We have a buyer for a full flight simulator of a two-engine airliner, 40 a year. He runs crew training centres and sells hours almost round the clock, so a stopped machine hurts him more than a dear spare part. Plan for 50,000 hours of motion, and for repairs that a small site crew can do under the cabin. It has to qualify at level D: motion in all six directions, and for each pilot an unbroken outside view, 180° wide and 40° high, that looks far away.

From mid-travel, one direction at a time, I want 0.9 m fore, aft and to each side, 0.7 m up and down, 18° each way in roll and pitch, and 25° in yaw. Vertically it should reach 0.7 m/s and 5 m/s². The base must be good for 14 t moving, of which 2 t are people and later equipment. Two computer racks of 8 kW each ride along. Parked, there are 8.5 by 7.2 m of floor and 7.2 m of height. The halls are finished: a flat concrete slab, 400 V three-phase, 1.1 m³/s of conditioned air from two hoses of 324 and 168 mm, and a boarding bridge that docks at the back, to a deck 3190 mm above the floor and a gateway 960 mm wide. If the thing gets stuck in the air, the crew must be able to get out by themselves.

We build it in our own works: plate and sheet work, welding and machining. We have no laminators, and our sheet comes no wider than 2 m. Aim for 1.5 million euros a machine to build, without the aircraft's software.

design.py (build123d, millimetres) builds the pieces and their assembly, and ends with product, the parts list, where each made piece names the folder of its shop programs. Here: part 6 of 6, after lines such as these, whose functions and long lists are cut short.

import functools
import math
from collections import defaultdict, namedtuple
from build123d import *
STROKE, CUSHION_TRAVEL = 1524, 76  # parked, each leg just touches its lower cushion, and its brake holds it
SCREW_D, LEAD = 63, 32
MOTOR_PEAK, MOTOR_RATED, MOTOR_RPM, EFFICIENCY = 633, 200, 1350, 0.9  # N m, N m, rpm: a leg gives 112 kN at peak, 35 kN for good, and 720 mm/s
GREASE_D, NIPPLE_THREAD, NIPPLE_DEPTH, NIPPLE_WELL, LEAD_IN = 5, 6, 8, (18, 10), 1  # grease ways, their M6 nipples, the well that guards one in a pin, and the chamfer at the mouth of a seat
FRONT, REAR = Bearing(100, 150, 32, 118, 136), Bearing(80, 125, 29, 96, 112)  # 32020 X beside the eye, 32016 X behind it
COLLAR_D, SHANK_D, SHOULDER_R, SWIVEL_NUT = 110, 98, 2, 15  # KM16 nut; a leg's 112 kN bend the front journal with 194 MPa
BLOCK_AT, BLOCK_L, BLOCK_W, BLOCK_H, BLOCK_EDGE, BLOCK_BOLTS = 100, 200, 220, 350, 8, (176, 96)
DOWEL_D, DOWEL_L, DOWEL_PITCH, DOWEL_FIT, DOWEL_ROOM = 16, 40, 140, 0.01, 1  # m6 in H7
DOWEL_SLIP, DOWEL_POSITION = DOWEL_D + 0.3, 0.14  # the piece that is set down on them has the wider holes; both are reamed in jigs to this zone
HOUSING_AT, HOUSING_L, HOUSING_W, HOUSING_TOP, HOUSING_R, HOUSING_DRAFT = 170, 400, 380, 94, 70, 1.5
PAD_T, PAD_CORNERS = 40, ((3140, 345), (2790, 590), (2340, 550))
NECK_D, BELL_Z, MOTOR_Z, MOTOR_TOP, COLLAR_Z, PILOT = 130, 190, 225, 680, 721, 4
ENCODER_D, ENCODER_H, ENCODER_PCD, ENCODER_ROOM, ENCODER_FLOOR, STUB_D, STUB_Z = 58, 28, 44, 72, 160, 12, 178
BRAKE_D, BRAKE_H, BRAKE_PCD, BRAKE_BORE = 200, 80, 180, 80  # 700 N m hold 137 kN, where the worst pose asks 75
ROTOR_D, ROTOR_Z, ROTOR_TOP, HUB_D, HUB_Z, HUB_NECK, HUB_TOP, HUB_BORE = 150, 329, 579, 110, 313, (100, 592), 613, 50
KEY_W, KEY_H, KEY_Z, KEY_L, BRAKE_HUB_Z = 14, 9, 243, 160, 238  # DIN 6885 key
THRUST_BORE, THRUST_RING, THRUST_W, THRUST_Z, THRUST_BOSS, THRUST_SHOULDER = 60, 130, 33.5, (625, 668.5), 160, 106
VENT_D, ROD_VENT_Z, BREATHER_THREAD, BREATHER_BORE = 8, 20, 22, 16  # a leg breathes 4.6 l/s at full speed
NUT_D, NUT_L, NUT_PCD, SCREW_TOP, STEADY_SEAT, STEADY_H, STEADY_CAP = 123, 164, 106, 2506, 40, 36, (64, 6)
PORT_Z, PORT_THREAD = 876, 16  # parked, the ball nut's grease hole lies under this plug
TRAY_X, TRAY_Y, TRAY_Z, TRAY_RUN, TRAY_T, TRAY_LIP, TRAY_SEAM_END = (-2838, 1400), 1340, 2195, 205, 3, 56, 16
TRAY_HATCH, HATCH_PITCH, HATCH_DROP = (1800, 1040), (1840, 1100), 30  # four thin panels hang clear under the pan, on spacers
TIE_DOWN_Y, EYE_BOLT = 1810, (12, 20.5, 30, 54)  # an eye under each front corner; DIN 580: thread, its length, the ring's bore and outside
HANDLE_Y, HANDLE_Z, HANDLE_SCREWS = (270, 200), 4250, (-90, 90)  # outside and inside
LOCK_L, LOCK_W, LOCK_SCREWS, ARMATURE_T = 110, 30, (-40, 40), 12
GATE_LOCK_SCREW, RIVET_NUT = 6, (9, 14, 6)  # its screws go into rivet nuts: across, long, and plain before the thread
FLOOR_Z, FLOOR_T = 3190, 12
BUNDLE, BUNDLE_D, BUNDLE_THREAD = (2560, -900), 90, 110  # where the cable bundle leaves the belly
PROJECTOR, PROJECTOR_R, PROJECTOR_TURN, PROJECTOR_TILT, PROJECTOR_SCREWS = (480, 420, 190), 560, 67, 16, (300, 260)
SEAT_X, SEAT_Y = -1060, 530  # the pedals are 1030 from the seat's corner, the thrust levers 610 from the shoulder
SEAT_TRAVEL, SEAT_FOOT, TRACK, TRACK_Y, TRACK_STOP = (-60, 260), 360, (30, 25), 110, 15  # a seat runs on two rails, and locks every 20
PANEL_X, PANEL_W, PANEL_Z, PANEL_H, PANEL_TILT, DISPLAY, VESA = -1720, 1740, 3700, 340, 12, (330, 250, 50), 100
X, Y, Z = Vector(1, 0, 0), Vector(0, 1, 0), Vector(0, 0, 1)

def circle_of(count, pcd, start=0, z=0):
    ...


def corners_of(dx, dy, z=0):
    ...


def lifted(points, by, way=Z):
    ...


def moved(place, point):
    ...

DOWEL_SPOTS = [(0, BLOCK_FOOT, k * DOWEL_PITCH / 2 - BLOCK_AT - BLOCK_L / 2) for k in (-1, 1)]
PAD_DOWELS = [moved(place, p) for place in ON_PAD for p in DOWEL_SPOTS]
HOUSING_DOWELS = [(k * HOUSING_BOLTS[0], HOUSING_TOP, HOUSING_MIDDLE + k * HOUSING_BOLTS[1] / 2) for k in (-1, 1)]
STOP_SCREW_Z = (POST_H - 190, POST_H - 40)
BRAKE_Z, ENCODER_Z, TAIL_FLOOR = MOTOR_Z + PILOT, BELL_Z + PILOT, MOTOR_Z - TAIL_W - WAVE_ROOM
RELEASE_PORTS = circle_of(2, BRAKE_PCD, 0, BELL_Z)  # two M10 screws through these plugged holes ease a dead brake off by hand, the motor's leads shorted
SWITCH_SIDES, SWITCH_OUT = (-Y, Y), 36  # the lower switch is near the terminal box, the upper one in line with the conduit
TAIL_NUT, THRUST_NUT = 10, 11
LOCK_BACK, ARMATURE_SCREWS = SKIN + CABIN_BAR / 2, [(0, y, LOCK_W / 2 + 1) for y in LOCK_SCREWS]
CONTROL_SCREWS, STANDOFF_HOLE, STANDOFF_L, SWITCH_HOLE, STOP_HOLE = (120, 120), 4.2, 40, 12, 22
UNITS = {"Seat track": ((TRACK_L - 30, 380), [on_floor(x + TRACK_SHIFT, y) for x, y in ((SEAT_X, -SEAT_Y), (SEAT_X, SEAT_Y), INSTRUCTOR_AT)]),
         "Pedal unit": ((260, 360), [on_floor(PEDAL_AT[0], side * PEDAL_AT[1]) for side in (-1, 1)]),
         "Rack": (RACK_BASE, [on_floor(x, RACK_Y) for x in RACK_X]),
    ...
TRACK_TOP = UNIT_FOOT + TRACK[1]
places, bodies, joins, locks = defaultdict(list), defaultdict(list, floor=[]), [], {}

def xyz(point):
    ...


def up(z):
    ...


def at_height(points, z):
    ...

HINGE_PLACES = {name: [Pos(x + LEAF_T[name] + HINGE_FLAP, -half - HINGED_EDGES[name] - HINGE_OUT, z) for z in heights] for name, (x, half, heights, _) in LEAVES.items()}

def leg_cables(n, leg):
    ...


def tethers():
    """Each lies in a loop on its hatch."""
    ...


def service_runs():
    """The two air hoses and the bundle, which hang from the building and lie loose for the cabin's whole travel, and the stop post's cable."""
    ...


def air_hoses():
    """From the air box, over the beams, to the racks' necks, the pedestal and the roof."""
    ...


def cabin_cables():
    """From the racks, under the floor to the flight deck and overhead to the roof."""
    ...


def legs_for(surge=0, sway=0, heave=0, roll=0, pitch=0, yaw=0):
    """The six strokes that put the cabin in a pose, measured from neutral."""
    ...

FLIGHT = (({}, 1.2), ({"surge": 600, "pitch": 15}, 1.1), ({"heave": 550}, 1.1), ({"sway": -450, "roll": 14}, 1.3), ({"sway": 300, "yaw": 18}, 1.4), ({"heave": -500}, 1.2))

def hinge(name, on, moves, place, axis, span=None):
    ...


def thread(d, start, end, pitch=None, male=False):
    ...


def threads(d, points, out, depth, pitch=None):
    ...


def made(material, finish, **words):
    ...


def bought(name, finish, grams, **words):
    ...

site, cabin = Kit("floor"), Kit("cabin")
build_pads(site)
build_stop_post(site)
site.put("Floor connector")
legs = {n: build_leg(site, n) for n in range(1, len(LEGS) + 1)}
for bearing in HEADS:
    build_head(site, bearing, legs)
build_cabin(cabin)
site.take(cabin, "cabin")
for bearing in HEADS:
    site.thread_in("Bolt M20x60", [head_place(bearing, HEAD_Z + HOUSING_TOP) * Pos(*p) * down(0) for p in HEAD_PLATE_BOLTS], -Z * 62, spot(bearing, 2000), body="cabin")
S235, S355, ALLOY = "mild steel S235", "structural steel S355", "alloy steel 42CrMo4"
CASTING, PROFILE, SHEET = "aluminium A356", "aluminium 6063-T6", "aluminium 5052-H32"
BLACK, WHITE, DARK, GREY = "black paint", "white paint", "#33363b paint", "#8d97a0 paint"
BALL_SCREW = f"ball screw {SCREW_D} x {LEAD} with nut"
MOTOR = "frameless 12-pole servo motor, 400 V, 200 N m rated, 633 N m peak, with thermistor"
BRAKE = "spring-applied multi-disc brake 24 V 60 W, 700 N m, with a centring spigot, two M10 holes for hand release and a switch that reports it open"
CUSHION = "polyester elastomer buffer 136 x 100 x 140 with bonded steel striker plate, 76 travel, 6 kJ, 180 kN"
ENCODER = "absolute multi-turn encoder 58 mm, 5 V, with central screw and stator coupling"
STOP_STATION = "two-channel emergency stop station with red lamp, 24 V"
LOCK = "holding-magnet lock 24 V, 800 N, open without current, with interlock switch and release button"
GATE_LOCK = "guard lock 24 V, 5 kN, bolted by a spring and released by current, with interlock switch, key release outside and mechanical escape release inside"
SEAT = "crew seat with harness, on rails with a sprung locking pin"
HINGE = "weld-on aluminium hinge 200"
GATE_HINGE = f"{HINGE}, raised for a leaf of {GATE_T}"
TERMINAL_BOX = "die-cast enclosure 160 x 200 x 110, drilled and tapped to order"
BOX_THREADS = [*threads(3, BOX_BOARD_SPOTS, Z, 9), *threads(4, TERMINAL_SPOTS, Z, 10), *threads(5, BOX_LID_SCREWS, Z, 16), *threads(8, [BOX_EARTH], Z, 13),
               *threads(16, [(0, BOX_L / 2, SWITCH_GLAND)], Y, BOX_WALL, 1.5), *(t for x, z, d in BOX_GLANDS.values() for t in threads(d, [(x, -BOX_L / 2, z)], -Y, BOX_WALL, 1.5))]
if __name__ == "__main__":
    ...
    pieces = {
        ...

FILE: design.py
        "Head shaft": made(ALLOY, "zinc steel"),
        "Fork": made(ALLOY, "blackened steel"),
        "Joint pin": made("case-hardening steel 16MnCr5", "steel"),
        "Pin cap": made(S355, "zinc steel"),
        "End bell": made(S355, BLACK),
        "Tail cap": made(S355, BLACK),
        "Bearing cap": made(S355, "steel"),
        "Thrust housing": made(S355, BLACK),
        "Tube cup": made(S355, BLACK),
        "Tube collar": made(S355, BLACK),
        "Conduit": made(S235, BLACK),
        "Leg tube": made(S355, BLACK),
        "Sleeve ring": made(S355, BLACK),
        "Gland": made(S355, BLACK),
        "Motor housing": made(PROFILE, BLACK),
        "Sleeve": made(SHEET, BLACK),
        "Rotor hub": made(S355, "steel"),
        "Piston": made(S355, "steel"),
        "Rod plug": made(S355, "steel"),
        "Rod": made(S355, "chrome"),
        "Guide bush": made("phosphor bronze", "bronze"),
        "Guide band": made("phosphor bronze", "bronze"),
        "Steady": made("acetal (POM)", "white plastic"),
        "Leg board": made("FR4", "green"),
        "Side beam": made(S355, BLACK),
        "End beam": made(S355, BLACK),
        "Cross beam": made(S355, BLACK),
        "Brace": made(S355, BLACK),
        "Frame post": made(S355, BLACK),
        "Joist": made(S355, BLACK),
        "Rack joist": made(S355, BLACK),
        "Sill joist": made(S355, BLACK),
        "Seam bearer": made(S355, BLACK),
        "Ear bearer": made(S355, BLACK),
        "Outrigger arm": made(S355, BLACK),
        "Outrigger strut": made(S355, BLACK),
        "Fore belly sheet": made(S235, BLACK),
        "Aft belly sheet": made(S235, BLACK),
        "Stern sheet": made(S235, BLACK),
        "Large spigot": made(S235, BLACK),
        "Small spigot": made(S235, BLACK),
        "Rack spigot": made(S235, BLACK),
        "Air box": made(S235, BLACK),
        "Air box end": made(S235, BLACK),
        "Tray pan": made(S235, BLACK),
        "Starboard tray pan": made(S235, BLACK),
        "Tray keel": made(S235, BLACK),
        "Tray side": made(S235, BLACK),
        "Side cover": made(S235, BLACK),
        "Tray hatch": made(SHEET, BLACK),
        "Cleat": made(S235, BLACK),
        "Projector cradle": made(S235, BLACK),
        "Centre floor": made(SHEET, GREY),
        "Port floor": made(SHEET, GREY),
        "Starboard floor": made(SHEET, GREY),
        "Cockpit wall": made(SHEET, GREY),
        "Cockpit roof": made(SHEET, GREY),
        "Cockpit bow": made(PROFILE, GREY),
        "Windscreen frame": made(SHEET, GREY),
        "Side window frame": made(SHEET, GREY),
        "Rear window frame": made(SHEET, GREY),
        "Main panel": made(SHEET, GREY),
        "Panel end": made(SHEET, GREY),
        "Overhead panel": made(SHEET, GREY),
        "Pedestal": made(SHEET, GREY),
        "Console": made(SHEET, GREY),
        "Desk": made(SHEET, GREY),

        "Pedestal side": made(SHEET, GREY),
        "Console side": made(SHEET, GREY),
        "Desk side": made(SHEET, GREY),
        "Nose bowl": made(SHEET, WHITE),
        "Port bowl": made(SHEET, WHITE),
        "Starboard bowl": made(SHEET, WHITE),
        "Nose roof": made(SHEET, WHITE),
        "Port roof": made(SHEET, WHITE),
        "Starboard roof": made(SHEET, WHITE),
        "Port ear": made(SHEET, WHITE),
        "Starboard ear": made(SHEET, WHITE),
        "Rib": made(SHEET, WHITE),
        "Foot plate": made(SHEET, WHITE),
        "Upper nose ring": made(SHEET, WHITE),
        "Lower nose ring": made(SHEET, WHITE),
        "Upper side ring": made(SHEET, WHITE),
        "Lower side ring": made(SHEET, WHITE),
        "Cheek": made(SHEET, WHITE),
        "Cheek stay": made(SHEET, WHITE),
        "Mirror former": made(SHEET, WHITE),
        "Upper clamp bar": made(PROFILE, BLACK),
        "Lower clamp bar": made(PROFILE, BLACK),
        "End clamp bar": made(PROFILE, BLACK),
        "Nose skirt": made(SHEET, WHITE),
        "Port side skirt": made(SHEET, WHITE),
        "Starboard side skirt": made(SHEET, WHITE),
        "Port rear skirt": made(SHEET, WHITE),
        "Starboard rear skirt": made(SHEET, WHITE),
        "Nose shelf": made(SHEET, WHITE),
        "Side shelf": made(SHEET, WHITE),
        "Rear shelf": made(SHEET, WHITE),
        "Port bulwark": made(SHEET, DARK),
        "Starboard bulwark": made(SHEET, DARK),
        "Bulwark end": made(SHEET, DARK),
        "Corner post": made(CASTING, DARK),
        "Starboard corner post": made(CASTING, DARK),
        "Rail plate": made(SHEET, DARK),
        "Gate": made(SHEET, DARK),
        "Door": made(SHEET, DARK),
        "Cabin wall": made(SHEET, DARK),
        "Cabin gable": made(SHEET, DARK),
        "Cabin hood": made(SHEET, DARK),
        "Hood side": made(SHEET, DARK),
        "Roof deck": made(SHEET, DARK),
        "Deck ring": made(SHEET, DARK),
        "Screen stay": made(SHEET, DARK),
        "Roof cap": made(SHEET, DARK),
        "Cap nose": made(SHEET, DARK),
        "Roof beam": made(PROFILE, DARK),
        "Wall post": made(PROFILE, DARK),
        "Door post": made(PROFILE, DARK),
        "Deck beam": made(PROFILE, DARK),
        "Port rail": made(PROFILE, DARK),
        "Starboard rail": made(PROFILE, DARK),
        "Rear rail": made(PROFILE, DARK),
        "Gate post": made(PROFILE, DARK),
        "Lifting tab": made(S355, WHITE),
        "Nose hatch": made("ASA", "white plastic"),
        "Screen": made("acrylic", "white plastic"),
        "Port screen": made("acrylic", "white plastic"),
        "Starboard screen": made("acrylic", "white plastic"),
        "Screen rim": made("acrylic", "black plastic"),
        "Panel board": made("FR4", "green"),
        "Anchor": bought("end of a bonded anchor rod M24, the 85 mm that stand above the slab; the rest is the building's", "zinc steel", 300, threads=[thread(24, (0, 0, PAD_T + 45), (0, 0, 0), male=True)]),
        "Anchor washer": {"bought": "ISO7089 M24"},
        "Anchor nut": {"bought": "ISO4032 M24"},
        "Dowel": bought("hardened dowel pin ISO 8734, 16 m6 x 40", "steel", 63),
        "Sealing plug": bought("expander sealing plug 9", "zinc steel", 5),
        "Block bolt": bought("long socket cap screw M20 x 380, class 12.9, zinc flake", "zinc steel", 1020, threads=[thread(20, (0, 0, 35 - BLOCK_H), (0, 0, -BLOCK_H - 30), male=True)]),
        "Front bearing cup": bought("tapered roller bearing 32020 X, 100 x 150 x 32", "steel", 620),
        "Front bearing cone": bought("tapered roller bearing 32020 X, 100 x 150 x 32", "steel", 1280),
        "Swivel bearing cup": bought("tapered roller bearing 32016 X, 80 x 125 x 29", "steel", 450),
        "Swivel bearing cone": bought("tapered roller bearing 32016 X, 80 x 125 x 29", "steel", 820),
        "Swivel seal": bought("shaft seal 110 x 130 x 12", "black rubber", 80, material="rubber NBR"),
        "Swivel locknut": bought("self-locking bearing nut KM16, M80 x 2", "steel", 400, threads=[thread(REAR.bore, (0, 0, 0), (0, 0, SWIVEL_NUT), 2)]),
        "Needle bearing": bought("needle roller bearing NK 50/35", "steel", 220),
        "Needle seal": bought("sealing ring G 50 x 62 x 5", "black rubber", 11, material="rubber NBR"),
        "Thrust washer": bought("bronze thrust washer 50 x 70 x 2", "bronze", 32),
        "Grease nipple": bought("grease nipple DIN 71412 A M6", "zinc steel", 3, threads=[thread(NIPPLE_THREAD, (0, 0, -5.5), (0, 0, 0), male=True)]),
        "Screw plug": bought("short screw plug M16 x 1.5", "zinc steel", 15, threads=[thread(PORT_THREAD, (0, 0, -6), (0, 0, 0), 1.5, True)]),
        "Thrust bearing cup": bought("tapered roller bearing 31312, 60 x 130 x 33.5", "steel", 720),
        "Thrust bearing cone": bought("tapered roller bearing 31312, 60 x 130 x 33.5", "steel", 1180),
        "Tail bearing outer": bought("ball bearing 6208-2RS, 40 x 80 x 18", "steel", 210),
        "Tail bearing inner": bought("ball bearing 6208-2RS, 40 x 80 x 18", "steel", 160),
        "Wave washer": bought("wave spring washer for a 6208 bearing, 71 x 79 x 0.5, 5 high when free", "steel", 4, material="spring steel", flexible=True),
        "Shaft seal": bought("shaft seal 80 x 100 x 10", "black rubber", 55, material="rubber NBR"),
        "Hub seal": bought("shaft seal 100 x 130 x 12", "black rubber", 110, material="rubber FKM"),
        "Wiper": bought("rod wiper with sealing lip 90 x 104 x 10", "black rubber", 25, material="rubber NBR"),
        "Lower cushion": bought(f"{CUSHION}, striker 140", "black rubber", 1550, material="TPE"),
        "Upper cushion": bought(f"{CUSHION}, striker 166", "black rubber", 1950, material="TPE"),
        "Conduit clip": bought("worm-drive hose clip 140 to 160, 12 wide", "blackened steel", 45, flexible=True),
        "Ball screw": bought(BALL_SCREW, "steel", 54500, threads=[thread(5, (0, 0, STUB_Z), (0, 0, STUB_Z + 14)), thread(THRUST_BORE, (0, 0, HUB_TOP), (0, 0, THRUST_Z[0] + 1), 2, True), thread(45, (0, 0, MOTOR_Z), (0, 0, BRAKE_HUB_Z + 1), 1.5, True),
                                                                  thread(10, (0, 0, SCREW_TOP + STEADY_H - 10), (0, 0, SCREW_TOP + STEADY_H - 35))]),
        "Ball nut": bought(BALL_SCREW, "steel", 10200, threads=threads(8, circle_of(6, NUT_PCD), Z, 20)),
        "Thrust locknut": bought("self-locking bearing nut KM12, M60 x 2", "steel", 170, threads=[thread(THRUST_BORE, (0, 0, 0), (0, 0, THRUST_NUT), 2)]),
        "Tail locknut": bought("self-locking bearing nut KM9, M45 x 1.5", "steel", 120, threads=[thread(45, (0, 0, 0), (0, 0, TAIL_NUT), 1.5)]),
        "Key": bought("parallel key DIN 6885 A 14 x 9 x 160", "steel", 155),
        "Stator": bought(MOTOR, "copper", 42000),
        "Rotor": bought(MOTOR, "steel", 15000),
        "Brake": bought(BRAKE, "blackened steel", 14500, threads=threads(8, circle_of(6, BRAKE_PCD, 30, BRAKE_Z), -Z, 20) + threads(10, at_height(RELEASE_PORTS, BRAKE_Z), -Z, BRAKE_H / 2)),
        "Brake hub": bought(BRAKE, "steel", 1750),
        "Encoder": bought(ENCODER, "aluminium", 200),
        "Encoder hub": bought(ENCODER, "steel", 60),
        "Encoder socket": bought("panel socket M12, 8 poles, M16 x 1.5, with plug-in lead", "nickel", 25, threads=[thread(16, (0, 0, -10), (0, 0, 0), 1.5, True)]),
        "Limit switch": bought("short inductive proximity switch M12 x 1, 4 mm range, 24 V 200 mA, PNP, normally closed, with angled plug", "nickel", 40, threads=[thread(12, (0, 0, -7), (0, 0, SWITCH_OUT - 16), 1, True)]),
        "Breather": bought("breather filter M22 x 1.5", "black plastic", 60, threads=[thread(BREATHER_THREAD, (0, 0, -7), (0, 0, 6), 1.5, True)]),
        "Terminal box": bought(TERMINAL_BOX, BLACK, 1700, material="aluminium A380", threads=BOX_THREADS),
        "Terminal lid": bought("lid for die-cast enclosure 160 x 200, with its gasket", BLACK, 420, material="aluminium A380"),
        "Terminal block": bought("four-pole terminal block 690 V 150 A", "grey plastic", 220),
        "Cable gland M32": bought("cable gland M32 x 1.5", "nickel", 90, threads=[thread(32, (0, 0, -8), (0, 0, 0), 1.5, True)]),
        "Cable gland M10": bought("cable gland M10 x 1.5", "nickel", 12, threads=[thread(10, (0, 0, -8), (0, 0, 0), 1.5, True)]),
        "Earth lug": bought("crimp lug 16 mm2, M8", "copper", 12),
        "Toothed washer": bought("toothed lock washer DIN 6797 A 8.4", "zinc steel", 1),
        "Cable gland M16": bought("cable gland M16 x 1.5, with an insert for one or two cables", "nickel", 25, threads=[thread(16, (0, 0, -8), (0, 0, 0), 1.5, True)]),
        "Stop station": bought(STOP_STATION, BLACK, 1400, threads=threads(6, [(0, z, 0) for z in STOP_SCREW_Z], -Z, 14)),
        "Stop button": bought(STOP_STATION, "red plastic", 120),
        "Floor connector": bought("junction box with plugs for six servo power and signal cables and a stop cable, bonded to the slab", BLACK, 12000),
        "Grommet 25": bought("cable bush for a 25 hole", "black rubber", 5, material="rubber EPDM"),
        "Grommet 60": bought("cable bush for a 60 hole", "black rubber", 15, material="rubber EPDM"),
        "Grommet 160": bought("cable bush for a 160 hole", "black rubber", 45, material="rubber EPDM"),
        "Grommet 185": bought("hose bush for a 185 hole", "black rubber", 55, material="rubber EPDM"),
        "Gap seal": bought("self-adhesive hollow rubber sealing strip 12 x 12, 20.6 m", "black rubber", 1500, material="rubber EPDM"),
        "Large hose clamp": bought("double worm-drive hose clip 324, on the rubber cuff of its hose", "black rubber", 700, material="rubber EPDM"),
        "Small hose clamp": bought("double worm-drive hose clip 168, on the rubber cuff of its hose", "black rubber", 380, material="rubber EPDM"),
        "Rack hose clamp": bought("double worm-drive hose clip 219, on the rubber cuff of its hose", "black rubber", 480, material="rubber EPDM"),
        "Bundle gland": bought("cable gland M110 x 2", "black plastic", 450, threads=[thread(BUNDLE_THREAD, (0, 0, -22), (0, 0, 0), 2, True)]),
        "Bundle nut": bought("gland locknut M110 x 2", "black plastic", 80, threads=[thread(BUNDLE_THREAD, (0, 0, 0), (0, 0, 14), 2)]),
        "Screen bush": bought("flanged spacer bush 8.4 x 10 x 6.2", "zinc steel", 8),
        "Rivet nut": bought("blind rivet nut M6, knurled, flush head", "zinc steel", 4, threads=[thread(GATE_LOCK_SCREW, (0, 0, -RIVET_NUT[2]), (0, 0, -RIVET_NUT[1]))]),
        "Clinch nut": bought("self-clinching nut M6", "zinc steel", 3, threads=[thread(6, (0, 0, -0.9), (0, 0, 4))]),
        "Hatch spacer": bought("self-clinching spacer nut M6, 30 high", "zinc steel", 42, threads=[thread(6, (0, 0, -HATCH_DROP), (0, 0, TRAY_T))]),
        "T screw": bought("T-handle screw M6 x 16", "black plastic", 25, threads=[thread(6, (0, 0, -16), (0, 0, 0), male=True)]),
        "Seat": bought(SEAT, "#2c3550 fabric", 63000),
        "Seat track": bought(SEAT, DARK, 12000),
        "Pedal unit": bought("rudder pedal unit with control loader, 48 V 240 W", DARK, 45000),
        "Rack": bought("19 inch rack, 38 U, with computers, breakers and supplies, 400 V 8 kW", DARK, 380000),
        "Loudspeaker": bought("active loudspeaker 230 V 300 W", BLACK, 18000),
        "Vacuum pump": bought("side-channel vacuum pump, 60 mbar, with a regulator that follows a distance sensor, 230 V 400 W", GREY, 17000),
        "Accelerometer": bought("three-axis accelerometer 24 V", "aluminium", 450),
        "Display": bought("15 inch display 24 V 30 W, VESA 100", "black plastic", 3200, threads=threads(4, corners_of(VESA, VESA), -Z, 14)),
        "Side stick": bought("side stick unit 24 V", "black plastic", 4500, threads=threads(8, corners_of(*CONTROL_SCREWS), -Z, 18)),
        "Thrust levers": bought("twin thrust lever unit 24 V", DARK, 7000, threads=threads(8, corners_of(*CONTROL_SCREWS), -Z, 18)),
        "Projector": bought("LED projector 230 V 700 W", "black plastic", 26000, threads=threads(8, corners_of(*PROJECTOR_SCREWS), -Z, 18)),
        "Panel stop": bought("two-channel emergency stop button 22 mm, 24 V", "red plastic", 70, threads=[thread(STOP_HOLE, (0, 0, -50), (0, 0, 0), 1, True)]),
        "Stop nut": bought("ring nut M22 x 1", "black plastic", 3, threads=[thread(STOP_HOLE, (0, 0, 0), (0, 0, 6), 1)]),
        "Push button": bought("panel push button 12 mm, 24 V", "black plastic", 8, threads=[thread(SWITCH_HOLE, (0, 0, -22), (0, 0, 0), 0.75, True)]),
        "Button nut": bought("ring nut M12 x 0.75", "nickel", 2, threads=[thread(SWITCH_HOLE, (0, 0, 0), (0, 0, 3), 0.75)]),
        "Standoff": bought("self-clinching standoff M3 x 40", "zinc steel", 2, threads=[thread(3, (0, 0, STANDOFF_L), (0, 0, STANDOFF_L - 10))]),
        "Smoke detector": bought("smoke detector 24 V", "white plastic", 130),
        "Cabin lamp": bought("LED cabin and emergency luminaire 230 V 8 W, with its own 3 h battery", "white plastic", 700),
        "Escape ladder": bought("roll-out escape ladder 7 m, 150 kg, with two snap hooks, in its box", DARK, 12000),
        "Eye bolt": bought("eye bolt DIN 580 M12", "zinc steel", 180, threads=[thread(EYE_BOLT[0], (0, 0, -EYE_BOLT[1]), (0, 0, 0), male=True)]),
        "Film sensor": bought("ultrasonic distance sensor 24 V, 30 to 400 mm", "black plastic", 90),
        "Mirror film": bought("metallised polyester mirror film 0.025, cut to size", "chrome", 780, material="PET", flexible=True),
        "Lock": bought(LOCK, "aluminium", 600),
        "Lock armature": bought(LOCK, "zinc steel", 280, threads=threads(8, ARMATURE_SCREWS, X, ARMATURE_T)),
        "Gate lock": bought(GATE_LOCK, "red plastic", 750),
        "Gate tongue": bought(GATE_LOCK, "zinc steel", 330, threads=threads(8, ARMATURE_SCREWS, X, ARMATURE_T)),
        "Tether eye": bought("self-clinching eye 6, for a 2.5 wire rope", "zinc steel", 15),
        "Hinge pin half": bought(HINGE, DARK, 230, material=PROFILE),
        "Hinge socket half": bought(HINGE, DARK, 120, material=PROFILE),
        "Gate hinge pin half": bought(GATE_HINGE, DARK, 360, material=PROFILE),
        "Gate hinge socket half": bought(GATE_HINGE, DARK, 120, material=PROFILE),
        "Door handle": bought("bow handle 180, M8", "aluminium", 330, threads=threads(8, [(0, y, 0) for y in HANDLE_SCREWS], -Z, 18)),
    }
    for name, piece in pieces.items():
        if "bought" not in piece:
            piece.setdefault("folder", name.lower().replace(" ", "_"))
    for shaft, front, length in (("Foot shaft", BLOCK_AT, BLOCK_L), ("Head shaft", HOUSING_AT, HOUSING_L)):
        pieces[shaft]["threads"] = [thread(REAR.bore, (0, 0, -front - length - SWIVEL_NUT - 3), (0, 0, 3 - front - length), 2, True)]
    STANDARDS = {"Cap screw": "ISO4762", "Button screw": "ISO7380", "Bolt": "ISO4017", "Nut": "ISO4032", "Sunk screw": "ISO10642"}
    BRIGHT = ("Cap screw M8x35", "Button screw M8x16", "Button screw M6x12")  # on the bearing covers and under the belly
    for name in sorted(places.keys() - pieces.keys()):
        kind, size = name.rsplit(" ", 1)
        pieces[name] = {"bought": f"{STANDARDS[kind]} {size}", "finish": "zinc steel" if name in BRIGHT or kind in ("Bolt", "Nut") else "blackened steel"}

    joints, loops, couples, drives = [], [], [], []
    FORCE = 2 * math.pi * EFFICIENCY * 1000 / LEAD  # newtons for each newton metre of the motor
    for n, leg in legs.items():  # the ranges of the passive joints are what the six strokes ask of them, in any mix
        stroke = f"stroke {n}"
        joints += [hinge(f"foot swivel {n}", "floor", f"foot cross {n}", leg["swivel"], Z, [-46, 46]),
                   hinge(f"foot pin {n}", f"foot cross {n}", f"leg {n}", leg["swivel"], -X, [-14, 40]),
                   hinge(stroke, f"leg {n}", f"rod {n}", leg["frame"], Z, {"slide": [-CUSHION_TRAVEL, STROKE - CUSHION_TRAVEL], "turn": [-47, 47]}) | {"type": "turn-slide"},
                   hinge(f"screw {n}", f"leg {n}", f"screw {n}", leg["frame"], Z),
                   hinge(f"head pin {n}", f"rod {n}", f"head cross {n}", leg["head"], X, [-44, 34] if n % 2 else [-34, 44])]
        swivel = hinge(f"head swivel {n}", f"head cross {n}", "cabin", leg["head"], Z, [-60, 35])
        if n == 1:
            joints.append(swivel)
        else:
            loops += [{"between": [swivel["on"], "cabin"], "at": xyz(moved(leg["head"], (0, 0, -z))), "axis": swivel["axis"]} for z in (HOUSING_AT + FRONT.width / 2, HOUSING_AT + HOUSING_L - REAR.width / 2)]  # one at each bearing
        # The rod's twist turns the nut too, by 4 mm of stroke at most, which the controller allows for; the ratio leaves it out
        couples.append({"follows": f"screw {n}", "drive": f"{stroke}.slide", "ratio": -360 / LEAD, "between": leg["ball screw"], "unit": True})
        drives.append({"joint": f"{stroke}.slide", "by": leg["motor"], "rated": int(MOTOR_RATED * FORCE), "peak": int(MOTOR_PEAK * FORCE), "speed": MOTOR_RPM * LEAD / 60, "brake": True})

    for name, swing in (("Door", 96), ("Gate", 95)):  # as far as the port bulwark; the lock holds a leaf only when it is shut
        joints.append(hinge(name.lower(), "cabin", name.lower(), HINGE_PLACES[name][0], -Z, [0, swing]) | {"holds_by": locks[name]})
    for k, place in enumerate(UNITS["Seat track"][1], 1):
        joints.append(hinge(f"seat {k}", "cabin", f"seat {k}", place * up(TRACK_TOP), X, list(SEAT_TRAVEL)) | {"type": "slide", "holds_by": locks[f"Seat {k}"]})

    # Supplies, all from the drive cabinet or the building, which are left out:
    #   400 V 3-phase, six servo drives, 46 A rated and 145 A peak each, fused in the cabinet: 24 mm cable, 4 x 16 mm2,
    #     floor connector - terminal block - stator; its earth core also goes to a screw of its own in the terminal box
    #   24 V, fused at 1 A a leg: 10 mm signal cable, floor connector - leg board, which feeds the encoder (5 V) and both limit switches,
    #     and passes their signals and the brake's own switch to the drive; the thermistor has a pair of its own, which nothing else touches
    #   Brake, 24 V 2.5 A, fused at 4 A, in the same cable: its plus is cut by the stop circuit's relay in the cabinet, its return by the drive and,
    #     on the leg board, by the limit switches. These are normally closed and in series, and also work the drive's safe torque off;
    #     only the cabinet's speed monitor bridges them, under 300 mm/s
    #   Stop circuit, two channels, 24 V: stop post, pedestal, desk and the locks of door and gate in series; when it opens, the drives
    #     settle the cabin (from a 48 V battery if the mains fail), then their torque is cut, the brakes hold and the door lets go.
    #     The gate stays bolted until the bridge has docked, and the bridge can't leave until the gate is bolted again.
    #     If the cabin can't settle, the crew strike the gate's escape release and leave by the ladder
    #   400 V 3-phase, 32 A, and the network: bundle - racks (earthed to a screw in the floor), whose breakers and supplies give 230 V to projectors, loudspeakers, pump
    #     and lamps (lit from their own batteries when it fails), 48 V 10 A to the pedals' loaders, and 24 V 20 A to displays, sticks, levers, panel boards, accelerometer,
    #     locks and smoke detector; the pump's regulator feeds the film sensor
    cables = [*(run for n, leg in legs.items() for run in leg_cables(n, leg)), *service_runs(), *air_hoses(), *cabin_cables(), *tethers()]

    DOWEL_HOLES = {"Floor pad": lifted(PAD_DOWELS, -DOWEL_L / 4), "Foot block": lifted(DOWEL_SPOTS, DOWEL_L / 4, Y),
                   "Head housing": lifted(HOUSING_DOWELS, -DOWEL_L / 4, Y), "Head plate": [(z, x, DOWEL_L / 4) for x, _, z in HOUSING_DOWELS]}

    product = {
        "name": "Full flight simulator on a six-leg electric motion base",
        "yearly": 40,
        "pieces": pieces,
        "bodies": dict(bodies),
        "joins": joins,
        "joints": joints,
        "loops": loops,
        "couples": couples,
        "drives": drives,
        "tools": [{"on": "Centre floor-1", "at": [SEAT_X, 0, FLOOR_Z], "payload_kg": 2000}],
        "tolerances": {name: {"general": "ISO 2768-mK", "features": [{"at": xyz(p), "size": "H7", "position": DOWEL_POSITION} for p in spots]} for name, spots in DOWEL_HOLES.items()},
        "cables": cables,
        "order": site.steps,
        "show": [{"move": legs_for(**pose), "seconds": seconds} for pose, seconds in FLIGHT],
        "stands": False,
        "mounted": [f"{name}-{k + 1}" for name in ("Floor pad", "Anchor") for k in range(len(places[name]))],
        "spec": {"grams": 14_000_000,
                 "loads": [{"joint": "stroke 1.slide", "newtons": int(MOTOR_PEAK * FORCE)}]},
    }
